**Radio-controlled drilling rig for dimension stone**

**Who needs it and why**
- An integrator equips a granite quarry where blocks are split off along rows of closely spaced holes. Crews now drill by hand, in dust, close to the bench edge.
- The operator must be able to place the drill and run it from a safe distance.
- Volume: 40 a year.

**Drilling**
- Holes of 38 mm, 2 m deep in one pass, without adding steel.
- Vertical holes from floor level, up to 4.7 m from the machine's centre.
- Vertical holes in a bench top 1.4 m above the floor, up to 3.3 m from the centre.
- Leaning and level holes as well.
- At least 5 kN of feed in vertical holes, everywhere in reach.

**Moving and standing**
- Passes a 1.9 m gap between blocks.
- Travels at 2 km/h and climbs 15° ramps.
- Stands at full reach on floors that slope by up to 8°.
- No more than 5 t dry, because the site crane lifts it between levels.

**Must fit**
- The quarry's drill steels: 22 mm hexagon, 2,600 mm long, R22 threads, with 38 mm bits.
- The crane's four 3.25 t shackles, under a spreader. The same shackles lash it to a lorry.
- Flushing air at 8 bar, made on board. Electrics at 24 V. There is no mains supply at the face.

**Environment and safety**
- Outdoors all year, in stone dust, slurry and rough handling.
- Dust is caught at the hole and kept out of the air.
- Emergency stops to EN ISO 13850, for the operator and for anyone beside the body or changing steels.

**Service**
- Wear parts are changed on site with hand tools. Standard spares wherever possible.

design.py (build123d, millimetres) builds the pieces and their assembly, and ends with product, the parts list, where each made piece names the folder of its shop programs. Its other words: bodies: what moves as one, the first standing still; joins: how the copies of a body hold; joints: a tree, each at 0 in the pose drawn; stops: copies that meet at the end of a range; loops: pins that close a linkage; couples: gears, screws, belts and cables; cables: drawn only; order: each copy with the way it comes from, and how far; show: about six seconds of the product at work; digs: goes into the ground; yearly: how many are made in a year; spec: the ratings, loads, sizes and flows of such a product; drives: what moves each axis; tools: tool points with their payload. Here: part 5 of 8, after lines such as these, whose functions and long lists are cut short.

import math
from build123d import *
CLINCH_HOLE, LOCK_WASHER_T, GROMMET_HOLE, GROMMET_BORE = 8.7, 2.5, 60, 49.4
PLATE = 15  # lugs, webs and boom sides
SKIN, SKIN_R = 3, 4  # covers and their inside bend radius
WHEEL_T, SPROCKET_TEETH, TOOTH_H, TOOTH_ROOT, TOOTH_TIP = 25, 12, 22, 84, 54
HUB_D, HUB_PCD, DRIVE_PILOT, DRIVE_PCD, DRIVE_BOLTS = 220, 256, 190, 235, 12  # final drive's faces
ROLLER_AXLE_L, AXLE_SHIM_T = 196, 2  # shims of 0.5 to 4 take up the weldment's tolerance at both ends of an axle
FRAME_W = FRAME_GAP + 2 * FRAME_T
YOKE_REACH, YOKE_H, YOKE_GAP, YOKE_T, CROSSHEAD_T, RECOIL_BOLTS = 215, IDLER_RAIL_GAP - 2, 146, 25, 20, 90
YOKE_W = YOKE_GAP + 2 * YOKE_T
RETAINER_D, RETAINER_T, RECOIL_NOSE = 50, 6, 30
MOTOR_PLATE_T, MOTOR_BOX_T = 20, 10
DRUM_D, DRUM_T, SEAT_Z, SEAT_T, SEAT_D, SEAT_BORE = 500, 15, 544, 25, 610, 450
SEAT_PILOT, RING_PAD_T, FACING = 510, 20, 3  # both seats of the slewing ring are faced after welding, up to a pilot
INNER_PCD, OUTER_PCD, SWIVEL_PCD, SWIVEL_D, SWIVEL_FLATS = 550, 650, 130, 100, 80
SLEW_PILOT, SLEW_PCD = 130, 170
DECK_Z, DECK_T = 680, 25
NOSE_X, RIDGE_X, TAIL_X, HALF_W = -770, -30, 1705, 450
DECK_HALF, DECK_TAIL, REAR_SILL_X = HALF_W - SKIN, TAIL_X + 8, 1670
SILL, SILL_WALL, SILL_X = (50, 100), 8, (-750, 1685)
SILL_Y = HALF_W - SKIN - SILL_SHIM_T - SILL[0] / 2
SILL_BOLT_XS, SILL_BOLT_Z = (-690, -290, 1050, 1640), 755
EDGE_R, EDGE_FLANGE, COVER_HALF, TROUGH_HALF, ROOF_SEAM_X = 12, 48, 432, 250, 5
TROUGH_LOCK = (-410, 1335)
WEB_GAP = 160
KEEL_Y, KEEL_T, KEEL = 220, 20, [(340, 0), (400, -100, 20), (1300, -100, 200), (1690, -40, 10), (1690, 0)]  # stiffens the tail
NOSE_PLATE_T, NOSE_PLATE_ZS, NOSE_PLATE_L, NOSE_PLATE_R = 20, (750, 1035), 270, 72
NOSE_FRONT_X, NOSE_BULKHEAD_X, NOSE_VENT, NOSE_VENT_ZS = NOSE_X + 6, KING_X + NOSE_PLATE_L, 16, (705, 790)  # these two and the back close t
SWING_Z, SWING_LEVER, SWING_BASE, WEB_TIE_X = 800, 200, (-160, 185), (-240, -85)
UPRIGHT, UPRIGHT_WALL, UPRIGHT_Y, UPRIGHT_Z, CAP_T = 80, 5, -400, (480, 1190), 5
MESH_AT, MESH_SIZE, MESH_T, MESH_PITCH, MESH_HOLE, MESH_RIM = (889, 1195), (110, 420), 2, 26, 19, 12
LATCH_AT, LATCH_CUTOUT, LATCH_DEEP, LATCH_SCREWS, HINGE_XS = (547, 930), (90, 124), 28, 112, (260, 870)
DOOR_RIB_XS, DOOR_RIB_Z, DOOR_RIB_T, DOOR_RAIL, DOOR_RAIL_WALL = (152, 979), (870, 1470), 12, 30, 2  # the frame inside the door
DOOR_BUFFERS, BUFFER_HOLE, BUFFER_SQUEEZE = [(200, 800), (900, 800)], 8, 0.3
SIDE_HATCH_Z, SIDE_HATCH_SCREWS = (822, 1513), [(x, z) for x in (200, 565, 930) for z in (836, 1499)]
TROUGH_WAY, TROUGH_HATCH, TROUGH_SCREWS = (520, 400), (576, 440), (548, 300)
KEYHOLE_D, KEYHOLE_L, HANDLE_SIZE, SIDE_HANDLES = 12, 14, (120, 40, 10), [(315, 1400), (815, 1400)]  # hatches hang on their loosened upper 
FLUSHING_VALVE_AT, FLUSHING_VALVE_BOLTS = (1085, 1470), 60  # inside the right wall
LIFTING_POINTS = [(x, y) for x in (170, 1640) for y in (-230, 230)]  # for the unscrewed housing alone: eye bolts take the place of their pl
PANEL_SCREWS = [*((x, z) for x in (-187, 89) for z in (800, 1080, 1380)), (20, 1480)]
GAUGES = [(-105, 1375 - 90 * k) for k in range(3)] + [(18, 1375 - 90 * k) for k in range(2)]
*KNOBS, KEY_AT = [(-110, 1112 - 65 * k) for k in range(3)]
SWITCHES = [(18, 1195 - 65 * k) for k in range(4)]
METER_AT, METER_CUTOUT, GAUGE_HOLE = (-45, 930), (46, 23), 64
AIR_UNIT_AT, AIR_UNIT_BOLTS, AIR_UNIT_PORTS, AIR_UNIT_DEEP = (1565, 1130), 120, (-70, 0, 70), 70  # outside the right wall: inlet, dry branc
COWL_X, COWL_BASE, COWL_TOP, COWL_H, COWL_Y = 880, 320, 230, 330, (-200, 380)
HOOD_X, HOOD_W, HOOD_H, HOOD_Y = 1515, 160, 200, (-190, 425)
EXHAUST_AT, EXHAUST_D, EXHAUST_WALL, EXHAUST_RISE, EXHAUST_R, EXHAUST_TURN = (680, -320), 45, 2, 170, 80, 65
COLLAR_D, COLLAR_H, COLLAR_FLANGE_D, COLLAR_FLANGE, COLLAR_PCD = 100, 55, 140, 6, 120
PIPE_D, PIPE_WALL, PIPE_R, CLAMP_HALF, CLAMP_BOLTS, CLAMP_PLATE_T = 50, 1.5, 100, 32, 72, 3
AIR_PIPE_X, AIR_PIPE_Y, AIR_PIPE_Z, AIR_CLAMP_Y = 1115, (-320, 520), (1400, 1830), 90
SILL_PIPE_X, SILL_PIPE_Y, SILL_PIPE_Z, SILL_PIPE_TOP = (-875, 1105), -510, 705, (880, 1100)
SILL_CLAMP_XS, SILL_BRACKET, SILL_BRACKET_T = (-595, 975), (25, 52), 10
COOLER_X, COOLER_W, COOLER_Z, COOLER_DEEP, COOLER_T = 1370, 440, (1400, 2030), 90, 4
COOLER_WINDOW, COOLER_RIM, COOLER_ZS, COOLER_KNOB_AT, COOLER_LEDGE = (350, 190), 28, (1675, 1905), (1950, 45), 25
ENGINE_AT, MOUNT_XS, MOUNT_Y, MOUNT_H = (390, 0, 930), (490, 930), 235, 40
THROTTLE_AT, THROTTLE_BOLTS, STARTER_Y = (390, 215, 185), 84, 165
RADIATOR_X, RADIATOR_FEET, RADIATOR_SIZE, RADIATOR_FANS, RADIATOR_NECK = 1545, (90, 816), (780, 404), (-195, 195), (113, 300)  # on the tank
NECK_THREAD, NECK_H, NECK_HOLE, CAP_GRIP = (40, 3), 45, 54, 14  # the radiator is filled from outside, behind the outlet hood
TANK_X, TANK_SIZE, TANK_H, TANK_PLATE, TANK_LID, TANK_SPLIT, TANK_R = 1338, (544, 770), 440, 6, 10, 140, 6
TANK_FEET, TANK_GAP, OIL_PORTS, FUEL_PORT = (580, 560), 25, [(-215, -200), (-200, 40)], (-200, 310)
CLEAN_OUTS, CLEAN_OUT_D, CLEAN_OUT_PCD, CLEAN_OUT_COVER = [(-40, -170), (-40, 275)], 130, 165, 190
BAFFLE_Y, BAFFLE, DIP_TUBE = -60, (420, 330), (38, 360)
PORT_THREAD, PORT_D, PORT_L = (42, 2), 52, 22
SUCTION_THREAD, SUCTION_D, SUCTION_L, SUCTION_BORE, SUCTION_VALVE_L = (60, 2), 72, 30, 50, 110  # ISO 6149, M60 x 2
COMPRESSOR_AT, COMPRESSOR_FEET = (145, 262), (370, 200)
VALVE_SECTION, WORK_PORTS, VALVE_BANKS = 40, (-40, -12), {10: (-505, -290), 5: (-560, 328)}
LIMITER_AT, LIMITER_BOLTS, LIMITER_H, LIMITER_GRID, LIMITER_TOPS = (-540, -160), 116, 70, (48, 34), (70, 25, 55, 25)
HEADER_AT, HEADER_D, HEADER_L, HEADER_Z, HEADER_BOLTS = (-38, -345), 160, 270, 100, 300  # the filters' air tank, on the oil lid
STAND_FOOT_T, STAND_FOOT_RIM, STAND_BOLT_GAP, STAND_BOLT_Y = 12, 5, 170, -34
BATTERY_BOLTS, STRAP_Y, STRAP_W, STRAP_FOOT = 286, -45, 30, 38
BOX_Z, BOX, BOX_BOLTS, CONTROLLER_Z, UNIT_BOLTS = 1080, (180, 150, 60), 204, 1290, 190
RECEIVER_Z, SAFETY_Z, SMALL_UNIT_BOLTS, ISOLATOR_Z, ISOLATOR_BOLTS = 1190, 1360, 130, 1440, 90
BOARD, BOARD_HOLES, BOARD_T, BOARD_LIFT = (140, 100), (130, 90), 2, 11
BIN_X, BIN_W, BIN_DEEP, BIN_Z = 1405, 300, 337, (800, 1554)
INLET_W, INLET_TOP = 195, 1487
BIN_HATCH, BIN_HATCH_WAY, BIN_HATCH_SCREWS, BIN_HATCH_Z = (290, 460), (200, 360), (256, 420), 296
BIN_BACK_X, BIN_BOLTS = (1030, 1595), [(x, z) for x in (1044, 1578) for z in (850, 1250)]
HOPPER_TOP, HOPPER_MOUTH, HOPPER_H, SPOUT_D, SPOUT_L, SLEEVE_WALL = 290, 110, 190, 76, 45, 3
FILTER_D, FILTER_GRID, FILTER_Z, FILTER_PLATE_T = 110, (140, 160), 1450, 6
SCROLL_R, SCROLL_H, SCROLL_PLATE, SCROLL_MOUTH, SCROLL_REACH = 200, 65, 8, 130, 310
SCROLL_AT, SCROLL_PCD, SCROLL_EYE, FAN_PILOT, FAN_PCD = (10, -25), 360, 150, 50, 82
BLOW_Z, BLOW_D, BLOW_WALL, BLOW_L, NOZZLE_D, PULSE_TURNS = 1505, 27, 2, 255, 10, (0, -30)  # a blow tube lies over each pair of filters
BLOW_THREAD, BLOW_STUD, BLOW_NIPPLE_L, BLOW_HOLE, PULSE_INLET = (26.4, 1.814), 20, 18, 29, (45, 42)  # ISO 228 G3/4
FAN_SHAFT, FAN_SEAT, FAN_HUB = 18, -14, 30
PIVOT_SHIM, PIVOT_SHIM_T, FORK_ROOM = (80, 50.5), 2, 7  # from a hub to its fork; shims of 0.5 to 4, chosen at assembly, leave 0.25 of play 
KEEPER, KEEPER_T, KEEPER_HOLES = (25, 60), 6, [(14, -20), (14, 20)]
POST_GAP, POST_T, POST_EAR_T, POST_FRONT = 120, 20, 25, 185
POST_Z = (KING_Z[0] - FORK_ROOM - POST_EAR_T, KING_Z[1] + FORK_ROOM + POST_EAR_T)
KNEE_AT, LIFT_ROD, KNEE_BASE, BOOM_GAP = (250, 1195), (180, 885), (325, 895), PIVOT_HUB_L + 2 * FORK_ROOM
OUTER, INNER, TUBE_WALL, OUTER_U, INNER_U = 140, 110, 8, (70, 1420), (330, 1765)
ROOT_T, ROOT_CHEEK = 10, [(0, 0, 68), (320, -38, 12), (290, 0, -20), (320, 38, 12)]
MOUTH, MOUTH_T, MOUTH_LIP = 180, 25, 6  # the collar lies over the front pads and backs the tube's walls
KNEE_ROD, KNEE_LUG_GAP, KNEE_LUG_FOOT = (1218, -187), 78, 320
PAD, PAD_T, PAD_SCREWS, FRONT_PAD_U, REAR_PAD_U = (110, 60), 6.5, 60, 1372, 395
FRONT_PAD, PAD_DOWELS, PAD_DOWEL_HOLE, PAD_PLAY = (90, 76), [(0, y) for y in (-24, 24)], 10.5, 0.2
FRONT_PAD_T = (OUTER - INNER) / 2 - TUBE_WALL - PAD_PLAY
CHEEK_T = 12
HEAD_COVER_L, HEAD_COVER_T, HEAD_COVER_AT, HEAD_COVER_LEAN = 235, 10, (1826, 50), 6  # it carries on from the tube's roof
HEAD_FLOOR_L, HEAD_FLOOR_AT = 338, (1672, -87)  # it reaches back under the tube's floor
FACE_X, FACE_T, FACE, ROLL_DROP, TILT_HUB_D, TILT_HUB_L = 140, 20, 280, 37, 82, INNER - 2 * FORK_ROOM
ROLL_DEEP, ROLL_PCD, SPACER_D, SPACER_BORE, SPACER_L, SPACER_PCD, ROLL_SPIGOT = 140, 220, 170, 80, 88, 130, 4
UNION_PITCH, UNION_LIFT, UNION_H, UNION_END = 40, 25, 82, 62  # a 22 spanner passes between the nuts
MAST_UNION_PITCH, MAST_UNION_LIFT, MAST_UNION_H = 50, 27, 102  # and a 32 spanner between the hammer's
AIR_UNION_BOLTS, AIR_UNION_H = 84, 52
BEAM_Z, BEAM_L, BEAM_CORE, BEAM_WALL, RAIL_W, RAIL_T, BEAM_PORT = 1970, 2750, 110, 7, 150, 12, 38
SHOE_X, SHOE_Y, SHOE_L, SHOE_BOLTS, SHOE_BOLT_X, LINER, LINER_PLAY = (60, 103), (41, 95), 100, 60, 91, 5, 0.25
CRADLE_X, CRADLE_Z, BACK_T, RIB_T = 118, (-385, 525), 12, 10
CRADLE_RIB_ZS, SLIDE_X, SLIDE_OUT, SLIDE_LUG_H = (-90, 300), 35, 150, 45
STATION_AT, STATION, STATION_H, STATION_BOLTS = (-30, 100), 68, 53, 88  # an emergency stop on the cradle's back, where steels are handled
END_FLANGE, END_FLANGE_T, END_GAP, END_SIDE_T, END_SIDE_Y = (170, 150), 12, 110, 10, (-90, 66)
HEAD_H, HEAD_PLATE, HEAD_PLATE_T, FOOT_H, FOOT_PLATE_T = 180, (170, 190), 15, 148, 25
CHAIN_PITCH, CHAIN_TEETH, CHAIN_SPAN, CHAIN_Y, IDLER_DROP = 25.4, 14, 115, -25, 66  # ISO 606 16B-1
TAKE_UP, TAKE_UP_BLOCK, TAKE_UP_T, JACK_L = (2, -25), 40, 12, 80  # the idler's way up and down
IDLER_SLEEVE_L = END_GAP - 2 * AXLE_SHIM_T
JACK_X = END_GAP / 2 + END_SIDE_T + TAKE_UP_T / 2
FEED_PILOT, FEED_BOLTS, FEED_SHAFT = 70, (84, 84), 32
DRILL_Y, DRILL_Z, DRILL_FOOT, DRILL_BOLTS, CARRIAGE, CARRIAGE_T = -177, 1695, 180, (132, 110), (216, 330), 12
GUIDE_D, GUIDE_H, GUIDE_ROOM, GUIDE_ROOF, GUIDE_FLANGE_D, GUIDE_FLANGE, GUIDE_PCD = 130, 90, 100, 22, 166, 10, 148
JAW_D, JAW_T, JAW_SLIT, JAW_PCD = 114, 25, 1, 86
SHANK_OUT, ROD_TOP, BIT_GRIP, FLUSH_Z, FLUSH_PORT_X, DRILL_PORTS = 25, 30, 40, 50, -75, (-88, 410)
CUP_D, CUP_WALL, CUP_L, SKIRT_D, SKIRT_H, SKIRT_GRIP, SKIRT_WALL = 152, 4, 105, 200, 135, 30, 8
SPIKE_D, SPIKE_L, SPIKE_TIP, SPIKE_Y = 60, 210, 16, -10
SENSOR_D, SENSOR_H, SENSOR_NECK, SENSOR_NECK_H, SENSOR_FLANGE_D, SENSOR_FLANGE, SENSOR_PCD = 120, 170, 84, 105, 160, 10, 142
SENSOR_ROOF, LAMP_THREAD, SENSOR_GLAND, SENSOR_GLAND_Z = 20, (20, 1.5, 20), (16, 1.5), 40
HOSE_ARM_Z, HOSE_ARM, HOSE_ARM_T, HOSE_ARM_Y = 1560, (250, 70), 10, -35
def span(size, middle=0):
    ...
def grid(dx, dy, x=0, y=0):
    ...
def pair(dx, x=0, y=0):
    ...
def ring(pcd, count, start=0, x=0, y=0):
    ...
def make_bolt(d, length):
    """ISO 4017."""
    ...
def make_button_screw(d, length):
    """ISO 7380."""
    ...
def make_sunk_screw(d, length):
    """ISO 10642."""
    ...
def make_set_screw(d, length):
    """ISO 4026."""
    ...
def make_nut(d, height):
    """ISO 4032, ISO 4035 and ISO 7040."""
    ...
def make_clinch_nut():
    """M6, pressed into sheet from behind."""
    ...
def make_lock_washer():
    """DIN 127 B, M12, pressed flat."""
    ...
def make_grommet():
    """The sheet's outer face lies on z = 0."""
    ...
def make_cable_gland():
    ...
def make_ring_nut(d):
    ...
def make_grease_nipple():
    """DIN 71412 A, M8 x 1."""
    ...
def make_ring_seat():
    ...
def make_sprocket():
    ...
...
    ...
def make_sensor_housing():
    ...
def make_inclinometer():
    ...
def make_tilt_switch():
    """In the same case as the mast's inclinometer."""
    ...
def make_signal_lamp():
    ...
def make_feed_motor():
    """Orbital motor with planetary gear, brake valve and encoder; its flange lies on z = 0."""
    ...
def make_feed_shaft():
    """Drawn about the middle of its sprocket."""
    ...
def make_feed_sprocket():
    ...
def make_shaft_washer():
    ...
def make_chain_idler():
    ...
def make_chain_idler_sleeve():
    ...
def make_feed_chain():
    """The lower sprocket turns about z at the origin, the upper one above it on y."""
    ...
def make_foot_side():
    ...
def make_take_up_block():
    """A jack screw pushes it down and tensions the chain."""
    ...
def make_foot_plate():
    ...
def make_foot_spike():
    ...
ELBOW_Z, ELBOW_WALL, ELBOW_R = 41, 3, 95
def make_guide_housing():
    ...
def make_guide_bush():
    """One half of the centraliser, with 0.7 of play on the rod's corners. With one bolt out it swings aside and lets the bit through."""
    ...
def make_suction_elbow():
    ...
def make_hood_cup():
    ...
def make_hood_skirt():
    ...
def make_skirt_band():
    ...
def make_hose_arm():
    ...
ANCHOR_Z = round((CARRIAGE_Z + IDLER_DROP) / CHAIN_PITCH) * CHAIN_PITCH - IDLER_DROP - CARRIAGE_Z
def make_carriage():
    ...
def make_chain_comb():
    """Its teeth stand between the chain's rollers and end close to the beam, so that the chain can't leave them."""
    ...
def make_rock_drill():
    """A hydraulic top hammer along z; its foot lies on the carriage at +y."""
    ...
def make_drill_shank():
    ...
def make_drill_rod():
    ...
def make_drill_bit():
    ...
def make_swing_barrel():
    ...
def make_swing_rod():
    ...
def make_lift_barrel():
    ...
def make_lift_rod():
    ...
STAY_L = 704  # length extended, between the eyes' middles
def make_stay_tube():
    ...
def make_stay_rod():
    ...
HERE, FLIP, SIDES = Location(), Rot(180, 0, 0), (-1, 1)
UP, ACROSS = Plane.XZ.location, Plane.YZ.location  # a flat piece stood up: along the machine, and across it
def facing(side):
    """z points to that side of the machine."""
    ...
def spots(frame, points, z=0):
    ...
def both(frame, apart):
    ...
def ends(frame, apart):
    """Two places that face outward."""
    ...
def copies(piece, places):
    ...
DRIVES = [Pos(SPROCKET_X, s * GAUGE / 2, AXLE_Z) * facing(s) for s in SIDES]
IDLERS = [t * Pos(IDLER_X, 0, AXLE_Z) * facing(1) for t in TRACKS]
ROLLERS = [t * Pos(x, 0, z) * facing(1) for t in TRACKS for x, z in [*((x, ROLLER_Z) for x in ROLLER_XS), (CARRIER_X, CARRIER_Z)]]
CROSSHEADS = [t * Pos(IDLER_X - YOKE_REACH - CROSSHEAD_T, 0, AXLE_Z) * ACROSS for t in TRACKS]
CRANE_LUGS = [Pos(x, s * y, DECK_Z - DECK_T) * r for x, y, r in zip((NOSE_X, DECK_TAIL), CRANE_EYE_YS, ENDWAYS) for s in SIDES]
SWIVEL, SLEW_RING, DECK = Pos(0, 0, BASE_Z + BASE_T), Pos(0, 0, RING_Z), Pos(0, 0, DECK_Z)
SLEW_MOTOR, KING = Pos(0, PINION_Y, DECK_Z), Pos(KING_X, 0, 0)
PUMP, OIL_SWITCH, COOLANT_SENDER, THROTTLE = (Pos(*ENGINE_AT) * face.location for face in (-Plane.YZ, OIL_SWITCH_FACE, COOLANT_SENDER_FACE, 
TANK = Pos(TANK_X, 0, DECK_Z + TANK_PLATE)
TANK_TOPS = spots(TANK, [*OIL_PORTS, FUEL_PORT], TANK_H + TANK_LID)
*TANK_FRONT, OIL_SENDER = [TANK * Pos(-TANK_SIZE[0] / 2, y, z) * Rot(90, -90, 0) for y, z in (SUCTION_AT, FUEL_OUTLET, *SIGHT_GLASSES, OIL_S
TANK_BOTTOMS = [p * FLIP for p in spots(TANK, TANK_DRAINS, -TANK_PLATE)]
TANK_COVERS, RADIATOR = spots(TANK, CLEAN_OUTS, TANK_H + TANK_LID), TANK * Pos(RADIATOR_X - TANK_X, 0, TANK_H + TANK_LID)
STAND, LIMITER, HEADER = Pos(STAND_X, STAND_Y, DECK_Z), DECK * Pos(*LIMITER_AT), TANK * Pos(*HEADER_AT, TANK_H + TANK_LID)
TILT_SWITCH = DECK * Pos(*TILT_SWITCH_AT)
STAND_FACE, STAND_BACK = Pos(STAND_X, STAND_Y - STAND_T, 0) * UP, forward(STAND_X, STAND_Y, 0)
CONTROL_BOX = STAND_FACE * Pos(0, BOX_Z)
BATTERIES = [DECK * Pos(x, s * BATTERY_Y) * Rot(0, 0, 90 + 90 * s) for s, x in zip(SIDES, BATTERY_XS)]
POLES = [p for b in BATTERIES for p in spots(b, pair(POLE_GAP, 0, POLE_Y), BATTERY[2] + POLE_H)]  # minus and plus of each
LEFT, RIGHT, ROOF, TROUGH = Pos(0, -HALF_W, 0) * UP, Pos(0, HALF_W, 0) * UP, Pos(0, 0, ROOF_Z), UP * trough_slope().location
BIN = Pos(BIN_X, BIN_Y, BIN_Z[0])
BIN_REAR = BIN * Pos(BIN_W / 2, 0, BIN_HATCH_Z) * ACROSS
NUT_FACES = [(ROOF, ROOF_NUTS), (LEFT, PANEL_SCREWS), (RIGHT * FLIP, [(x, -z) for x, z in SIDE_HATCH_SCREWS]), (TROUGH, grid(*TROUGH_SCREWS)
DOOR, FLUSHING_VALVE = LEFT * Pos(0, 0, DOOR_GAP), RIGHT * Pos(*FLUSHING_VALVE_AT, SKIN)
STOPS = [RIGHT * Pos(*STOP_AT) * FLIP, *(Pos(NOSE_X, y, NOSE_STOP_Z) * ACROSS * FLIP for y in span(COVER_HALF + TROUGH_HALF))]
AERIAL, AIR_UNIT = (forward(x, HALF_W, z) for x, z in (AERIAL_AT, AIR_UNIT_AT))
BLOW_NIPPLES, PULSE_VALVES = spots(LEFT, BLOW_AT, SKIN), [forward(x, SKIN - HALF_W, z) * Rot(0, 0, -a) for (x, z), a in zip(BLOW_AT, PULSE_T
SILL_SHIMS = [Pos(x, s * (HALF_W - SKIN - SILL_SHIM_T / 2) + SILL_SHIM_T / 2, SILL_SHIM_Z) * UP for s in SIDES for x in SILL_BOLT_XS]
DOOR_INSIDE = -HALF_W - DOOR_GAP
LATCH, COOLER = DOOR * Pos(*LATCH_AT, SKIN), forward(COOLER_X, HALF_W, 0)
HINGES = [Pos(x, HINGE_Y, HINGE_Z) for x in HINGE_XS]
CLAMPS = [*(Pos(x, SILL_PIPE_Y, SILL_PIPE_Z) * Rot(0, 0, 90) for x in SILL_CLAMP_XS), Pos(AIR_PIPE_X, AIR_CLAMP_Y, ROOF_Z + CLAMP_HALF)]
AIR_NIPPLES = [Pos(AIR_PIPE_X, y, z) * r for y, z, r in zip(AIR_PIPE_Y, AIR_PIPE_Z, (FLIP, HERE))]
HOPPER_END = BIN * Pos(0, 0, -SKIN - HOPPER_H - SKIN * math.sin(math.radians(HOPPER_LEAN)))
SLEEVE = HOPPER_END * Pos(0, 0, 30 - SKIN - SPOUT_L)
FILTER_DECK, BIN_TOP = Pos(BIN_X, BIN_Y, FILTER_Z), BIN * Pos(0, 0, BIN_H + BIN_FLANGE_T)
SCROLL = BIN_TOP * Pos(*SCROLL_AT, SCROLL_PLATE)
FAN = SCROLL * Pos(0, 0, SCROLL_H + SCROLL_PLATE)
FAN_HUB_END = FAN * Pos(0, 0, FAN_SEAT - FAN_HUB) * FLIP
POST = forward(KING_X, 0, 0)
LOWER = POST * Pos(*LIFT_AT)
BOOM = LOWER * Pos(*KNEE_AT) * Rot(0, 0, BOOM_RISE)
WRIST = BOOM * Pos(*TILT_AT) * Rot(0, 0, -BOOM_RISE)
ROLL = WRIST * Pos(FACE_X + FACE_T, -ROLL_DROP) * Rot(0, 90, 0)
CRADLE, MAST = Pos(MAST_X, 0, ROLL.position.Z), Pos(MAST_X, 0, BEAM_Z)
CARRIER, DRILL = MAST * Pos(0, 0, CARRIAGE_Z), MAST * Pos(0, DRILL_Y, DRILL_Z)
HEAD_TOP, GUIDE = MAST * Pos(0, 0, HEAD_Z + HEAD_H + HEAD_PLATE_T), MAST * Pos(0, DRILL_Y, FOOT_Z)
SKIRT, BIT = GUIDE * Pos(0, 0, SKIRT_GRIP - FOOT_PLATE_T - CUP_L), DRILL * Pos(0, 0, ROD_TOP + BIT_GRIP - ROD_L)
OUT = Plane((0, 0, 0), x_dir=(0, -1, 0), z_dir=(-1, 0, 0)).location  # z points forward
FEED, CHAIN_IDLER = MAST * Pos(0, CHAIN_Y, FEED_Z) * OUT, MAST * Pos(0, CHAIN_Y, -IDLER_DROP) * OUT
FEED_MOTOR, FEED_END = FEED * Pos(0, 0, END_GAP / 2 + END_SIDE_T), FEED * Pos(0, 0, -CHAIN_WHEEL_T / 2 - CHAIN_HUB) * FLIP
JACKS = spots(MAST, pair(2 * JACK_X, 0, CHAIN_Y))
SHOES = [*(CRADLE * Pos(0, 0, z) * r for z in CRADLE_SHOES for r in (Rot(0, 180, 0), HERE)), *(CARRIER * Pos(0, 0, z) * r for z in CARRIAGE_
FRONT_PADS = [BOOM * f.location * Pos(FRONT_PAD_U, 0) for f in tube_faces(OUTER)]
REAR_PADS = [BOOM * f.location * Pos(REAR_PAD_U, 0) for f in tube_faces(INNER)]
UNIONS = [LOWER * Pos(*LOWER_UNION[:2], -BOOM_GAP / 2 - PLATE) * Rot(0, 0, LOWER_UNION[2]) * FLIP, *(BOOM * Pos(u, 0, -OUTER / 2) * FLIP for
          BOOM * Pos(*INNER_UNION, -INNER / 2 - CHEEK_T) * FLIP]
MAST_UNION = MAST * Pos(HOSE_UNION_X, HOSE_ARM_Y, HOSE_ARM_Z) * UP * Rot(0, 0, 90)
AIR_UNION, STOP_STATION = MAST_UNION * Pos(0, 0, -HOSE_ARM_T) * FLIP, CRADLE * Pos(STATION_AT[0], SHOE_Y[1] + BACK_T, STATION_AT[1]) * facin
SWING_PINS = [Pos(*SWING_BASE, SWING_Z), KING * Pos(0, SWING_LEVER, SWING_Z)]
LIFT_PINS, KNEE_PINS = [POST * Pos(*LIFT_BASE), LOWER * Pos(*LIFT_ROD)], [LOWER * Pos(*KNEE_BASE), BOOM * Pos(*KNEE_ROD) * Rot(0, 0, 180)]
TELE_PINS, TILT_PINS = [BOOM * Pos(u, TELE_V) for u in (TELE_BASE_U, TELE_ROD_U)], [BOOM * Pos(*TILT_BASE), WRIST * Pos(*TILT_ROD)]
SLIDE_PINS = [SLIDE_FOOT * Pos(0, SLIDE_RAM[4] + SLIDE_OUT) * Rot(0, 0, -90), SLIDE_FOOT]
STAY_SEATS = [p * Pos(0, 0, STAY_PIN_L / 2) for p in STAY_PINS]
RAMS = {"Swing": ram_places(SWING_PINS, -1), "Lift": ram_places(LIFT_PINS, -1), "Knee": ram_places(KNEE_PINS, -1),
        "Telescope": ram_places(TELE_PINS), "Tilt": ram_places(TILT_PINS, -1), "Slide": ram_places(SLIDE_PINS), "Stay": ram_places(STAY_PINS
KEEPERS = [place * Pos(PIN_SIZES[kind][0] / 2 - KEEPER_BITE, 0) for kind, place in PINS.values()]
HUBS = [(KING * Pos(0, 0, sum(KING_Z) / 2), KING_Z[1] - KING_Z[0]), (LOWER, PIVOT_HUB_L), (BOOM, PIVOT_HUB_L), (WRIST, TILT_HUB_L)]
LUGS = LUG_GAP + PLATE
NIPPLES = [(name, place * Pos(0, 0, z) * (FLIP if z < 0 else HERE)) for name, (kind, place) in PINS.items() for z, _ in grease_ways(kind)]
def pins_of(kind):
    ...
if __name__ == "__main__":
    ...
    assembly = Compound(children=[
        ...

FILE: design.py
        Pos(0, 0, SEAT_Z) * make_ring_seat(),  # Ring seat-1
        *copies(make_roller(), ROLLERS),  # Roller
        *copies(make_roller_axle(), ROLLERS),  # Roller axle
        *copies(make_axle_shim(), [p for r in ROLLERS for p in ends(r, ROLLER_AXLE_L)] + ends(CHAIN_IDLER, IDLER_SLEEVE_L)),  # Axle shim
        *copies(make_bolt(16, 35), [p for r in ROLLERS for p in ends(r, FRAME_W)] + [p for r in IDLERS for p in ends(r, YOKE_W + 2 * RETAINER_T)]),  # Axle bolt
        *copies(make_idler_disc(), IDLERS),  # Idler disc
        *copies(make_idler_hub(), IDLERS),  # Idler hub
        *copies(make_idler_axle(), IDLERS),  # Idler axle
        *copies(make_axle_retainer(), [p for r in IDLERS for p in ends(r, YOKE_W)]),  # Axle retainer
        *copies(make_yoke_leg(), [p for r in IDLERS for p in both(r, YOKE_GAP + YOKE_T)]),  # Yoke leg
        *copies(make_crosshead(), CROSSHEADS),  # Crosshead
        *copies(make_recoil_unit(), [c * Rot(0, 0, a) for c, a in zip(CROSSHEADS, (180, 0))]),  # Recoil unit
        *copies(make_bolt(12, 40), [p for c in CROSSHEADS for p in spots(c, pair(RECOIL_BOLTS), CROSSHEAD_T)]),  # Recoil bolt
        *copies(make_travel_motor(), DRIVES),  # Travel motor
        *copies(make_travel_hub(), DRIVES),  # Travel hub
        *copies(make_bolt(12, 35), [p for d in DRIVES for p in spots(d * FLIP, ring(DRIVE_PCD, DRIVE_BOLTS), FRAME_W / 2 + MOTOR_PLATE_T)]),  # Travel motor bolt
        *copies(make_sprocket(), DRIVES),  # Sprocket
        *copies(make_bolt(12, 45), [p for d in DRIVES for p in spots(d, ring(HUB_PCD, 8), WHEEL_T / 2)]),  # Sprocket bolt
        SWIVEL * make_swivel_body(),  # Swivel body-1
        SWIVEL * make_swivel_spindle(),  # Swivel spindle-1
        *copies(make_bolt(10, 30), spots(SWIVEL, ring(SWIVEL_PCD, 4, 45), 15)),  # Swivel bolt
        SLEW_RING * make_inner_ring(),  # Inner ring-1
        SLEW_RING * make_outer_ring(),  # Outer ring-1
        *copies(make_bolt(16, 75), spots(SLEW_RING, ring(INNER_PCD, 12), INNER_RING_H)),  # Inner ring bolt
        *copies(make_bolt(20, 70), spots(DECK, ring(OUTER_PCD, 8, 22.5))),  # Outer ring bolt
        SLEW_MOTOR * make_slew_motor(),  # Slew motor-1
        SLEW_MOTOR * make_slew_pinion(),  # Slew pinion-1
        *copies(make_bolt(12, 35), spots(SLEW_MOTOR, ring(SLEW_PCD, 4, 45), 16)),  # Slew motor bolt
        DECK * make_deck(),  # Deck-1
        DECK * Pos(0, 0, -DECK_T - RING_PAD_T) * make_ring_pad(),  # Ring pad-1
        DECK * Pos(*WRENCH_AT) * make_deck_plug(),  # Deck plug-1
        *copies(make_sill(), [Pos(0, s * SILL_Y, DECK_Z + SILL[1] / 2) for s in SIDES]),  # Sill
        Pos(REAR_SILL_X, 0, DECK_Z + SILL[1] / 2) * UP * make_rear_sill(),  # Rear sill-1
        *copies(make_keel(), both(DECK * Pos(0, 0, -DECK_T) * UP, 2 * KEEL_Y)),  # Keel
        *copies(make_crane_lug(), CRANE_LUGS),  # Crane lug
        *copies(make_nose_web(), both(UP, WEB_GAP + PLATE)),  # Nose web
        *copies(make_nose_plate(), [KING * Pos(0, 0, z) for z in NOSE_PLATE_ZS]),  # Nose plate
        Pos(NOSE_FRONT_X, 0) * ACROSS * make_nose_front(),  # Nose front-1
        Pos(NOSE_BULKHEAD_X, 0) * ACROSS * make_nose_bulkhead(),  # Nose bulkhead-1
        UP * make_nose_back(),  # Nose back-1
        Pos(0, 0, SWING_Z) * make_web_tie(),  # Web tie-1
        HUBS[0][0] * make_king_hub(),  # King hub-1
        *copies(make_swing_lug(), both(SWING_PINS[0], LUGS)),  # Swing lug
        Pos(DECK_TAIL + UPRIGHT / 2, UPRIGHT_Y, UPRIGHT_Z[0]) * make_upright(),  # Upright-1
        Pos(DECK_TAIL + UPRIGHT / 2, UPRIGHT_Y, UPRIGHT_Z[1]) * make_upright_cap(),  # Upright cap-1
        *copies(make_sill_bracket(), [Pos(x, SILL_PIPE_Y, SILL_PIPE_Z - CLAMP_HALF) for x in SILL_CLAMP_XS]),  # Sill bracket
        *copies(make_engine_mount(), spots(DECK, MOUNTS)),  # Engine mount
        Pos(*ENGINE_AT) * make_engine(),  # Engine-1
        OIL_SWITCH * make_oil_switch(),  # Oil switch-1
        COOLANT_SENDER * make_coolant_sender(),  # Coolant sender-1
        THROTTLE * make_throttle_actuator(),  # Throttle actuator-1
        *copies(make_button_screw(6, 16), spots(THROTTLE, pair(THROTTLE_BOLTS), 4)),  # Throttle screw
        *copies(make_bolt(12, 30), spots(DECK, MOUNTS, MOUNT_H + 15)),  # Engine bolt
        PUMP * make_pump(),  # Pump-1
        *copies(make_bolt(12, 35), spots(PUMP, pair(146), 14)),  # Pump bolt
        RADIATOR * make_radiator(),  # Radiator-1
        RADIATOR * Pos(*RADIATOR_NECK, RADIATOR_SIZE[1] + NECK_H) * make_radiator_cap(),  # Radiator cap-1
        *copies(make_bolt(10, 20), spots(RADIATOR, grid(*RADIATOR_FEET), 6)),  # Radiator bolt
        DECK * Pos(TANK_X, 0) * make_tank_floor(),  # Tank floor-1
        TANK * make_tank_wall(),  # Tank wall-1
        TANK * make_tank_front(),  # Tank front-1
        TANK * Pos(SKIN - TANK_SIZE[0] / 2, BAFFLE_Y) * UP * make_tank_baffle(),  # Tank baffle-1
        *copies(make_tank_divider(), [TANK * Pos(0, y) * UP for y in (TANK_SPLIT, TANK_SPLIT + TANK_GAP)]),  # Tank divider
        TANK * Pos(0, 0, TANK_H) * make_oil_lid(),  # Oil lid-1
        TANK * Pos(0, 0, TANK_H) * make_fuel_lid(),  # Fuel lid-1
        *copies(make_tank_socket(), TANK_TOPS + TANK_FRONT[1:] + TANK_BOTTOMS + [OIL_SENDER]),  # Tank socket
        OIL_SENDER * Pos(0, 0, PORT_L) * make_oil_sender(),  # Oil sender-1
        TANK_FRONT[0] * make_suction_socket(),  # Suction socket-1
        TANK_FRONT[0] * Pos(0, 0, SUCTION_L) * make_suction_valve(),  # Suction valve-1
        TANK_FRONT[1] * Pos(0, 0, PORT_L) * make_fuel_cock(),  # Fuel cock-1
        *copies(make_sight_glass(), [p * Pos(0, 0, PORT_L) for p in TANK_FRONT[2:]]),  # Sight glass
        *copies(make_drain_plug(), [p * Pos(0, 0, PORT_L) for p in TANK_BOTTOMS]),  # Drain plug
        *copies(make_tank_cover(), TANK_COVERS),  # Tank cover
        *copies(make_bolt(8, 16), [p for cover in TANK_COVERS for p in spots(cover, ring(CLEAN_OUT_PCD, 6), TANK_PLATE)]),  # Tank cover bolt
        *copies(make_filler_cap(), [p * Pos(0, 0, PORT_L) for p in TANK_TOPS[::2]]),  # Filler cap
        TANK_TOPS[1] * Pos(0, 0, PORT_L) * make_return_filter(),  # Return filter-1
        *copies(make_bolt(10, 25), spots(TANK, grid(*TANK_FEET))),  # Tank bolt
        HEADER * make_header_tank(),  # Header tank-1
        *copies(make_bolt(8, 16), spots(HEADER, pair(HEADER_BOLTS), 6)),  # Header bolt
        DECK * Pos(*COMPRESSOR_AT) * make_compressor(),  # Compressor-1
        *copies(make_bolt(10, 45), spots(DECK, grid(*COMPRESSOR_FEET, *COMPRESSOR_AT), 26)),  # Compressor bolt
        DECK * Pos(*VALVE_BANKS[10]) * make_boom_valves(),  # Boom valves-1
        DECK * Pos(*VALVE_BANKS[5]) * make_drill_valves(),  # Drill valves-1
        LIMITER * make_feed_limiter(),  # Feed limiter-1
        TILT_SWITCH * make_tilt_switch(),  # Tilt switch-1
        *copies(make_button_screw(6, 16), spots(TILT_SWITCH, ring(56, 2, 90), 4)),  # Tilt switch screw
        *copies(make_bolt(10, 30), [p for n, at in VALVE_BANKS.items() for p in spots(DECK * Pos(*at), valve_feet(n), 12)] + spots(LIMITER, pair(LIMITER_BOLTS), 12)),  # Valve bolt
        STAND * make_control_stand(),  # Control stand-1
        STAND * make_stand_foot(),  # Stand foot-1
        *copies(make_bolt(10, 30), spots(DECK, STAND_BOLTS, STAND_FOOT_T)),  # Stand bolt
        *copies(make_battery(), BATTERIES),  # Battery
        POLES[3] * make_terminal_fuse(),  # Terminal fuse-1
        *copies(make_nut(8, 6.8), POLES[:3]),  # Terminal nut
        *copies(make_battery_strap(), [b * Pos(0, STRAP_Y) for b in BATTERIES]),  # Battery strap
        *copies(make_bolt(8, 25), spots(DECK, STRAP_BOLTS, SKIN)),  # Battery bolt
        CONTROL_BOX * make_control_box(),  # Control box-1
        CONTROL_BOX * Pos(0, 0, BOARD_LIFT) * make_stop_board(),  # Stop board-1
        *copies(make_button_screw(3, 8), spots(CONTROL_BOX, grid(*BOARD_HOLES), BOARD_LIFT + BOARD_T)),  # Board screw
        CONTROL_BOX * Pos(0, 0, BOX[2]) * make_control_lid(),  # Control lid-1
        *copies(make_button_screw(6, 16), spots(CONTROL_BOX, LID_SCREWS, BOX[2] + 4)),  # Lid screw
        STAND_FACE * Pos(0, CONTROLLER_Z) * make_controller(),  # Controller-1
        STAND_BACK * Pos(0, RECEIVER_Z) * make_receiver(),  # Receiver-1
        STAND_BACK * Pos(0, SAFETY_Z) * make_safety_relay(),  # Safety relay-1
        STAND_FACE * Pos(0, ISOLATOR_Z) * make_isolator(),  # Isolator-1
        *copies(make_button_screw(6, 10), spots(STAND_FACE, moved(STAND_SCREWS, 0, DECK_Z), 4) + spots(STAND_BACK, moved(STAND_BACK_SCREWS, 0, DECK_Z), 4)),  # Module screw
        LEFT * make_left_wall(),  # Left wall-1
        RIGHT * make_right_wall(),  # Right wall-1
        HERE * make_roof(),  # Roof-1
        *copies(make_lifting_nut(), spots(ROOF, LIFTING_POINTS, -SKIN)),  # Lifting nut
        *copies(make_button_screw(10, 16), spots(ROOF, LIFTING_POINTS)),  # Lifting plug
        *copies(make_nose_cover(), both(facing(1) * FLIP, COVER_HALF + TROUGH_HALF)[::-1]),  # Nose cover
        *copies(make_trough_cheek(), both(UP, 2 * TROUGH_HALF + SKIN)[::-1]),  # Trough cheek
        UP * make_trough_floor(),  # Trough floor-1
        TROUGH * make_trough_hatch(),  # Trough hatch-1
        RIGHT * make_side_hatch(),  # Side hatch-1

        *copies(make_hatch_handle(), [TROUGH * Pos(0, 0, SKIN) * Rot(0, 0, 90), *(p * FLIP for p in spots(RIGHT, SIDE_HANDLES, -SKIN))]),  # Hatch handle
        FLUSHING_VALVE * make_flushing_valve(),  # Flushing valve-1
        *copies(make_button_screw(6, 12), spots(FLUSHING_VALVE * FLIP, pair(FLUSHING_VALVE_BOLTS), SKIN)),  # Flushing valve screw
        AIR_UNIT * make_air_unit(),  # Air unit-1
        *copies(make_button_screw(8, 16), spots(AIR_UNIT * FLIP, pair(AIR_UNIT_BOLTS), SKIN)),  # Air unit screw
        AERIAL * make_aerial(),  # Aerial-1
        AERIAL * Pos(0, 0, -SKIN - 8) * make_nut(16, 8),  # Aerial nut-1
        *copies(make_button_screw(6, 12), spots(TROUGH, grid(*TROUGH_SCREWS), SKIN) + [p * FLIP for p in spots(RIGHT, SIDE_HATCH_SCREWS, -SKIN)]),  # Hatch screw
        *copies(make_clinch_nut(), [p * FLIP for frame, points in NUT_FACES for p in spots(frame, points, -SKIN)]),  # Clinch nut
        *copies(make_grommet(), spots(ROOF, HOSE_HOLES) + [RIGHT * Pos(*COOLER_LEADS) * FLIP, Pos(SILL_PIPE_X[1], SILL_PIPE_Y, BIN_Z[0])]),  # Grommet
        *copies(make_cheek_plug(), [Pos(TROUGH_LOCK[0], s * TROUGH_HALF, TROUGH_LOCK[1]) * facing(-s) for s in SIDES]),  # Cheek plug
        *copies(make_sill_shim(), SILL_SHIMS),  # Sill shim
        *copies(make_button_screw(8, 16), [Pos(x, s * HALF_W, SILL_BOLT_Z) * facing(s) for s in SIDES for x in SILL_BOLT_XS]),  # Housing screw
        DOOR * make_door(),  # Door-1
        *copies(make_door_rib(), [Pos(x, DOOR_INSIDE) * ACROSS for x in DOOR_RIB_XS]),  # Door rib
        Pos(sum(DOOR_RIB_XS) / 2, DOOR_INSIDE + DOOR_RAIL / 2, DOOR_RIB_Z[1] - DOOR_RAIL / 2) * ACROSS * make_door_rail(),  # Door rail-1
        *copies(make_door_buffer(), spots(LEFT, DOOR_BUFFERS)),  # Door buffer
        DOOR * Pos(*MESH_AT) * make_door_mesh(),  # Door mesh-1
        *copies(make_hinge_wall_leaf(), HINGES),  # Hinge wall leaf
        *copies(make_hinge_door_leaf(), HINGES),  # Hinge door leaf
        LATCH * make_latch_case(),  # Latch case-1
        LATCH * make_latch_handle(),  # Latch handle-1
        *copies(make_button_screw(6, 10), spots(LATCH, pair(LATCH_SCREWS))),  # Latch screw
        STAY_SEATS[0] * make_stay_lug(),  # Stay lug-1
        STAY_SEATS[1] * make_stay_bracket(),  # Stay bracket-1
        *copies(make_stay_pin_screw(), [seat * FLIP for seat in STAY_SEATS]),  # Stay pin
        RAMS["Stay"][0] * make_stay_tube(),  # Stay barrel-1
        RAMS["Stay"][1] * Pos(-STAY_L, 0) * make_stay_rod(),  # Stay rod-1
        LEFT * make_gauge_panel(),  # Gauge panel-1
        *copies(make_button_screw(6, 12), spots(LEFT, PANEL_SCREWS, SKIN)),  # Panel screw
        *copies(make_gauge(), spots(LEFT, GAUGES, SKIN)),  # Gauge
        *copies(make_ring_nut(63), spots(LEFT, GAUGES, -4)),  # Gauge nut
        *copies(make_knob_valve(), spots(LEFT, KNOBS, SKIN)),  # Knob valve
        *copies(make_nut(16, 8), spots(LEFT, KNOBS, -8)),  # Knob nut
        *copies(make_switch(), spots(LEFT, SWITCHES, SKIN)),  # Switch
        *copies(make_nut(12, 6), spots(LEFT, SWITCHES, -6)),  # Switch nut
        LEFT * Pos(*KEY_AT, SKIN) * make_key_switch(),  # Key switch-1
        LEFT * Pos(*KEY_AT, -4) * make_ring_nut(22),  # Key switch nut-1
        LEFT * Pos(*METER_AT, SKIN) * make_hour_meter(),  # Hour meter-1
        *copies(make_stop_button(), STOPS),  # Stop button
        *copies(make_ring_nut(22), [p * Pos(0, 0, -SKIN - 4) for p in STOPS]),  # Stop button nut
        *copies(make_cowl_half(), [ROOF * Pos(COWL_X, sum(COWL_Y) / 2) * Rot(0, 0, a) for a in (0, 180)]),  # Cowl half
        ROOF * Pos(COWL_X, COWL_Y[0] + SKIN + 2) * UP * make_cowl_end(),  # Cowl end-1
        ROOF * Pos(COWL_X, COWL_Y[1] - 2) * UP * make_cowl_grille(),  # Cowl grille-1
        *copies(make_outlet_hood_half(), [ROOF * Pos(HOOD_X, sum(HOOD_Y) / 2) * Rot(0, 0, a) for a in (0, 180)]),  # Outlet hood half
        ROOF * Pos(HOOD_X, HOOD_Y[0] + SKIN + 2) * UP * make_outlet_hood_end(),  # Outlet hood end-1
        *copies(make_button_screw(6, 12), spots(ROOF, COWL_SCREWS + HOOD_SCREWS, SKIN) + spots(ROOF, pair(70, *FILTER_SWITCH_AT), 4)),  # Roof screw
        ROOF * Pos(*FILTER_SWITCH_AT) * make_filter_switch(),  # Filter switch-1
        ROOF * Pos(*EXHAUST_AT) * make_exhaust_collar(),  # Exhaust collar-1
        ROOF * Pos(*EXHAUST_AT) * Rot(0, 0, -55) * make_exhaust_pipe(),  # Exhaust pipe-1
        *copies(make_button_screw(6, 16), spots(ROOF, ring(COLLAR_PCD, 3, 5, *EXHAUST_AT), COLLAR_FLANGE)),  # Collar screw
        Pos(AIR_PIPE_X, 0) * make_air_pipe(),  # Air pipe-1
        *copies(make_pipe_nipple(), AIR_NIPPLES),  # Pipe nipple
        Pos(0, SILL_PIPE_Y) * make_sill_pipe(),  # Sill pipe-1
        *copies(make_clamp_half(), [c * r for c in CLAMPS for r in (Rot(0, 180, 0), HERE)]),  # Clamp half
        *copies(make_clamp_plate(), [c * Pos(0, 0, CLAMP_HALF) for c in CLAMPS]),  # Clamp plate
        *copies(make_bolt(6, 75), [p for c in CLAMPS for p in spots(c, pair(CLAMP_BOLTS), CLAMP_HALF + CLAMP_PLATE_T)]),  # Clamp bolt
        COOLER * make_cooler_frame(),  # Cooler frame-1
        Pos(COOLER_X, HALF_W, sum(COOLER_ZS) / 2) * make_cooler_ledge(),  # Cooler ledge-1
        *copies(make_cooler(), spots(COOLER, [(0, z) for z in COOLER_ZS], COOLER_T)),  # Cooler
        *copies(make_button_screw(8, 16), [p * FLIP for p in spots(COOLER, COOLER_SCREWS)]),  # Cooler screw
        COOLER * Pos(-COOLER_WINDOW[0] / 2 - COOLER_RIM - 20, *COOLER_KNOB_AT) * Rot(0, -90, 0) * make_cooler_knob(),  # Cooler knob-1
        *copies(make_bolt(10, 20), [p * FLIP for p in spots(RIGHT, COOLER_BOLTS, -COOLER_T)] + spots(LEFT, BIN_BOLTS, SKIN)),  # Wall bolt
        *copies(make_nut(10, 11.4), spots(RIGHT, COOLER_BOLTS, SKIN) + [p * FLIP for p in spots(LEFT, BIN_BOLTS, -SKIN)]),  # Wall nut
        LEFT * make_bin_back(),  # Bin back-1
        BIN * make_bin_shell(),  # Bin shell-1
        BIN_REAR * make_bin_hatch(),  # Bin hatch-1
        *copies(make_wing_screw(), [p * Rot(0, 0, 90) for p in spots(BIN_REAR, grid(*BIN_HATCH_SCREWS), SKIN)]),  # Wing screw
        BIN * Pos(-BIN_W / 2, 0) * ACROSS * make_bin_side(),  # Bin side-1
        BIN * make_bin_floor(),  # Bin floor-1
        BIN * make_inlet_wall(),  # Inlet wall-1
        BIN * make_inlet_chute(),  # Inlet chute-1
        Pos(BIN_X, BIN_Y, INLET_TOP) * make_inlet_top(),  # Inlet top-1
        *copies(make_hopper_side(), [BIN * Rot(0, 0, 90 * k) * Pos(0, -HOPPER_TOP / 2, -SKIN) * Rot(90 + HOPPER_LEAN, 0, 0) for k in range(4)]),  # Hopper side
        HOPPER_END * make_hopper_mouth(),  # Hopper mouth-1
        HOPPER_END * Pos(0, 0, -SKIN) * make_spout(),  # Spout-1
        SLEEVE * make_dust_sleeve(),  # Dust sleeve-1
        SLEEVE * Pos(0, 0, -15) * Rot(0, 0, 90) * make_sleeve_band(),  # Sleeve band-1
        FILTER_DECK * make_filter_plate(),  # Filter plate-1
        *copies(make_filter(), [FILTER_DECK * Pos(x, y) * Rot(0, 0, 45 if x * y < 0 else 135) for x, y in grid(*FILTER_GRID)]),  # Filter
        *copies(make_button_screw(6, 10), spots(FILTER_DECK, FILTER_SCREWS, 4)),  # Filter screw
        *copies(make_blow_nipple(), BLOW_NIPPLES),  # Blow nipple
        *copies(make_blow_tube(), [p * Pos(0, 0, BLOW_NIPPLE_L) for p in BLOW_NIPPLES]),  # Blow tube
        *copies(make_blow_tube_cap(), [p * Pos(0, 0, BLOW_NIPPLE_L + BLOW_L) for p in BLOW_NIPPLES]),  # Blow tube cap
        *copies(make_pulse_valve(), PULSE_VALVES),  # Pulse valve
        BIN * Pos(0, 0, BIN_H) * make_bin_flange(),  # Bin flange-1
        BIN_TOP * make_scroll_floor(),  # Scroll floor-1
        *copies(make_bolt(8, 16), spots(BIN_TOP, FLANGE_BOLTS, SCROLL_PLATE)),  # Scroll floor bolt
        SCROLL * make_scroll_wall(),  # Scroll wall-1
        *copies(make_scroll_post(), spots(SCROLL, SCROLL_BOLTS)),  # Scroll post
        *copies(make_scroll_lip(), both(SCROLL * UP, SCROLL_MOUTH + SKIN)),  # Scroll lip
        SCROLL * Pos(SCROLL_REACH, 0) * ACROSS * make_fan_guard(),  # Fan guard-1
        SCROLL * Pos(0, 0, SCROLL_H) * make_scroll_top(),  # Scroll top-1
        *copies(make_bolt(8, 20), spots(FAN, SCROLL_BOLTS)),  # Scroll bolt
        FAN * make_fan_motor(),  # Fan motor-1
        FAN * make_fan_shaft(),  # Fan shaft-1
        FAN * Pos(0, 0, FAN_SEAT) * make_impeller(),  # Impeller-1
        *copies(make_bolt(8, 20), spots(FAN, ring(FAN_PCD, 4, 45), 10)),  # Fan bolt
        *copies(make_post_side(), both(POST, POST_GAP + POST_T)),  # Post side
        *copies(make_post_ear(), [KING * Pos(0, 0, z) * Rot(0, 0, 180) for z in (POST_Z[0], POST_Z[1] - POST_EAR_T)]),  # Post ear
        KING * Pos(-POST_FRONT, 0) * ACROSS * make_post_front(),  # Post front-1
        *copies(make_swing_arm(), both(KING * Pos(0, 0, SWING_Z), LUGS)),  # Swing arm
        *copies(make_pivot_hub(), [LOWER, BOOM]),  # Pivot hub
        WRIST * make_tilt_hub(),  # Tilt hub-1
        *copies(make_pivot_bush(), [p for hub in HUBS for p in ends(*hub)]),  # Pivot bush
        *copies(make_pivot_shim(), [p for hub, length in HUBS for p in ends(hub, length + 2 * (FORK_ROOM - PIVOT_SHIM_T))]),  # Pivot shim
        *copies(make_king_pin(), pins_of("King pin")),  # King pin
        *copies(make_boom_pin(), pins_of("Boom pin")),  # Boom pin
        *copies(make_tilt_pin(), pins_of("Tilt pin")),  # Tilt pin
        *copies(make_lift_base_pin(), pins_of("Lift base pin")),  # Lift base pin
        *copies(make_long_ram_pin(), pins_of("Long ram pin")),  # Long ram pin
        *copies(make_knee_rod_pin(), pins_of("Knee rod pin")),  # Knee rod pin
        *copies(make_tilt_base_pin(), pins_of("Tilt base pin")),  # Tilt base pin
        *copies(make_short_ram_pin(), pins_of("Short ram pin")),  # Short ram pin
        *copies(make_keeper(), KEEPERS),  # Keeper
        *copies(make_bolt(8, 16), [p for k in KEEPERS for p in spots(k, KEEPER_HOLES, KEEPER_T)]),  # Keeper bolt
        *copies(make_grease_nipple(), [place for _, place in NIPPLES]),  # Grease nipple
        *copies(make_boom_side(), both(LOWER, BOOM_GAP + PLATE)),  # Boom side
        LOWER * make_boom_back(),  # Boom back-1
        LOWER * make_boom_front(),  # Boom front-1
        BOOM * make_outer_tube(),  # Outer tube-1
        *copies(make_root_cheek(), both(BOOM, OUTER + ROOT_T)),  # Root cheek
        BOOM * Pos(OUTER_U[1] - MOUTH_LIP, 0) * ACROSS * make_mouth_collar(),  # Mouth collar-1
        *copies(make_knee_lug(), both(KNEE_PINS[1], KNEE_LUG_GAP + PLATE)),  # Knee lug
        *copies(make_telescope_base_lug(), both(TELE_PINS[0], LUGS)),  # Telescope base lug
        *copies(make_telescope_rod_lug(), both(TELE_PINS[1], LUGS)),  # Telescope rod lug
        *copies(make_front_pad(), [p * Pos(0, 0, -TUBE_WALL - FRONT_PAD_T) for p in FRONT_PADS]),  # Front pad
        *copies(make_bolt(10, 12), [p for pad in FRONT_PADS for p in spots(pad, PAD_DOWELS)]),  # Front pad bolt
        *copies(make_rear_pad(), REAR_PADS),  # Rear pad
        *copies(make_sunk_screw(6, 14), [p for pad in REAR_PADS for p in spots(pad, pair(PAD_SCREWS), PAD_T - PAD_SINK)]),  # Rear pad screw
        BOOM * make_inner_tube(),  # Inner tube-1
        *copies(make_head_cheek(), both(BOOM, INNER + CHEEK_T)),  # Head cheek
        BOOM * Pos(*HEAD_COVER_AT) * Rot(0, 0, HEAD_COVER_LEAN) * facing(1) * make_head_cover(),  # Head cover-1
        BOOM * Pos(*HEAD_FLOOR_AT) * facing(1) * make_head_floor(),  # Head floor-1
        *copies(make_union_block(), UNIONS),  # Union block
        *copies(make_bolt(8, 90), [p for u in UNIONS for p in spots(u, ring(UNION_PITCH, 2, 90), UNION_H)]),  # Union bolt
        MAST_UNION * make_mast_union_block(),  # Mast union block-1
        *copies(make_bolt(8, 110), spots(MAST_UNION, ring(MAST_UNION_PITCH, 2, 90), MAST_UNION_H)),  # Mast union bolt
        AIR_UNION * make_air_union(),  # Air union-1
        *copies(make_bolt(8, 20), spots(AIR_UNION, ring(AIR_UNION_BOLTS, 2, 90), 12)),  # Air union bolt
        *copies(make_tilt_ear(), both(WRIST, LUGS)),  # Tilt ear
        ROLL * make_tilt_face(),  # Tilt face-1
        ROLL * make_roll_case(),  # Roll case-1
        ROLL * make_roll_ring(),  # Roll ring-1
        *copies(make_bolt(16, 45), spots(ROLL * FLIP, ring(ROLL_PCD, 6), FACE_T)),  # Roll case bolt
        ROLL * Pos(0, 0, ROLL_DEEP) * make_roll_spacer(),  # Roll spacer-1
        *copies(make_bolt(16, 130), spots(ROLL, ring(SPACER_PCD, 6), ROLL_DEEP + SPACER_L + PLATE)),  # Cradle bolt
        CRADLE * Pos(CRADLE_X, 0) * ACROSS * make_cradle_side(),  # Cradle side-1
        CRADLE * Pos(0, SHOE_Y[1]) * UP * make_cradle_back(),  # Cradle back-1
        *copies(make_cradle_rib(), [CRADLE * Pos(0, 0, z) for z in CRADLE_RIB_ZS]),  # Cradle rib
        STOP_STATION * make_stop_station(),  # Stop station-1
        STOP_STATION * Pos(0, 0, STATION_H) * make_stop_station_head(),  # Stop station head-1
        *copies(make_button_screw(6, 12), spots(STOP_STATION, ring(STATION_BOLTS, 2, 90), 4)),  # Stop station screw
        *copies(make_slide_lug(), [p for at in SLIDE_PINS for p in both(at, LUGS)]),  # Slide lug
        *copies(make_shoe(), SHOES),  # Shoe
        *copies(make_shoe_liner(), SHOES),  # Shoe liner
        *copies(make_set_screw(8, 25), [s * Pos(LINER_X[1] + 22, sum(RAIL_Y) / 2) * ACROSS for s in SHOES]),  # Liner screw
        *copies(make_bolt(10, 30), [s * Pos(SHOE_BOLT_X, SHOE_Y[1] + BACK_T, z) * facing(1) for s in SHOES for z in span(SHOE_BOLTS)]),  # Shoe bolt
        MAST * make_feed_beam(),  # Feed beam-1
        *copies(make_slide_bar(), [MAST * Pos(x, y, BEAM_L / 2) * Rot(0, 0, 180 * (x < 0)) for x, y in grid(RAIL_W, sum(RAIL_Y))]),  # Slide bar
        *copies(make_end_flange(), [MAST * Pos(0, 0, z) for z in (BEAM_L, -END_FLANGE_T)]),  # End flange
        *copies(make_bolt(12, 35), spots(MAST, BEAM_PORTS, HEAD_Z) + spots(MAST * FLIP, BEAM_PORTS, END_FLANGE_T)),  # Beam bolt
        *copies(make_head_side(), both(MAST * ACROSS, END_GAP + END_SIDE_T)),  # Head side
        HEAD_TOP * Pos(0, 0, -HEAD_PLATE_T) * make_head_plate(),  # Head plate-1
        HEAD_TOP * make_inclinometer(),  # Inclinometer-1
        *copies(make_button_screw(6, 16), spots(HEAD_TOP, ring(56, 2, 90), 4)),  # Inclinometer screw
        HEAD_TOP * make_sensor_housing(),  # Sensor housing-1
        *copies(make_bolt(8, 25), spots(HEAD_TOP, ring(SENSOR_PCD, 2, 90), SENSOR_FLANGE)),  # Sensor housing bolt
        HEAD_TOP * Pos(SENSOR_D / 2, 0, SENSOR_GLAND_Z) * ACROSS * make_cable_gland(),  # Cable gland-1
        HEAD_TOP * Pos(0, 0, SENSOR_H + SENSOR_NECK_H) * make_signal_lamp(),  # Signal lamp-1
        FEED_MOTOR * make_feed_motor(),  # Feed motor-1
        FEED * make_feed_shaft(),  # Feed shaft-1
        *copies(make_bolt(10, 120), spots(FEED_MOTOR, grid(*FEED_BOLTS), 110)),  # Feed motor bolt
        FEED * make_feed_sprocket(),  # Feed sprocket-1
        *copies(make_shaft_washer(), [FEED_END, FAN_HUB_END]),  # Shaft washer
        *copies(make_bolt(8, 25), [p * Pos(0, 0, RETAINER_T) for p in (FEED_END, FAN_HUB_END)]),  # Shaft bolt
        CHAIN_IDLER * make_chain_idler(),  # Chain idler-1
        CHAIN_IDLER * make_chain_idler_sleeve(),  # Chain idler sleeve-1
        *copies(make_take_up_block(), ends(CHAIN_IDLER, END_GAP + 2 * END_SIDE_T)),  # Take up block
        CHAIN_IDLER * Pos(0, 0, JACK_X + TAKE_UP_T / 2) * make_bolt(16, 180),  # Chain idler bolt-1

        CHAIN_IDLER * FLIP * Pos(0, 0, JACK_X + TAKE_UP_T / 2) * make_nut(16, 19.6),  # Chain idler nut-1
        *copies(make_bolt(10, JACK_L), [p * Pos(0, 0, TAKE_UP_BLOCK / 2 - IDLER_DROP + JACK_L) for p in JACKS]),  # Jack screw
        *copies(make_nut(10, 8.4), JACKS),  # Jack nut
        CHAIN_IDLER * make_feed_chain(),  # Feed chain-1
        *copies(make_foot_side(), both(MAST * ACROSS, END_GAP + END_SIDE_T)),  # Foot side
        MAST * Pos(0, 0, FOOT_Z) * make_foot_plate(),  # Foot plate-1
        MAST * Pos(0, SPIKE_Y, FOOT_Z - FOOT_PLATE_T) * make_foot_spike(),  # Foot spike-1
        GUIDE * make_guide_housing(),  # Guide housing-1
        *copies(make_guide_bush(), [GUIDE * Pos(0, 0, GUIDE_H) * Rot(0, 0, a) for a in (90, 270)]),  # Guide bush
        *copies(make_bolt(10, 45), spots(GUIDE, ring(JAW_PCD, 4, 45), GUIDE_H + JAW_T)),  # Guide bush bolt
        GUIDE * Pos(0, 0, ELBOW_Z) * make_suction_elbow(),  # Suction elbow-1
        *copies(make_bolt(8, 25), spots(GUIDE, ring(GUIDE_PCD, 4, 45), GUIDE_FLANGE)),  # Guide bolt
        GUIDE * Pos(0, 0, -FOOT_PLATE_T) * make_hood_cup(),  # Hood cup-1
        SKIRT * make_hood_skirt(),  # Hood skirt-1
        SKIRT * Pos(0, 0, -SKIRT_GRIP / 2) * Rot(0, 0, 160) * make_skirt_band(),  # Skirt band-1
        MAST * Pos(0, 0, HOSE_ARM_Z) * make_hose_arm(),  # Hose arm-1
        *copies(make_bolt(10, 140), [MAST * Pos(-BEAM_CORE / 2 - HOSE_ARM_T, y, HOSE_ARM_Z + z) * OUT for y, z in HOSE_ARM_BOLTS]),  # Hose arm bolt
        *copies(make_nut(10, 11.4), spots(MAST * ACROSS, moved(HOSE_ARM_BOLTS, 0, HOSE_ARM_Z), BEAM_CORE / 2)),  # Hose arm nut
        CARRIER * Pos(0, -SHOE_Y[1]) * UP * make_carriage(),  # Carriage-1
        CARRIER * Pos(0, 0, ANCHOR_Z) * ACROSS * make_chain_comb(),  # Chain comb-1
        DRILL * make_rock_drill(),  # Rock drill-1
        DRILL * make_drill_shank(),  # Drill shank-1
        *copies(make_lock_washer(), spots(CARRIER * UP, grid(*DRILL_BOLTS), SHOE_Y[1] + CARRIAGE_T + 14)),  # Lock washer
        *copies(make_bolt(12, 30), spots(CARRIER * UP, grid(*DRILL_BOLTS), SHOE_Y[1] + CARRIAGE_T + 14 + LOCK_WASHER_T)),  # Drill bolt
        DRILL * Pos(0, 0, ROD_TOP) * make_drill_rod(),  # Drill rod-1
        BIT * make_drill_bit(),  # Drill bit-1
        RAMS["Swing"][0] * make_swing_barrel(),  # Swing barrel-1
        RAMS["Swing"][1] * make_swing_rod(),  # Swing rod-1
        RAMS["Lift"][0] * make_lift_barrel(),  # Lift barrel-1
        RAMS["Lift"][1] * make_lift_rod(),  # Lift rod-1
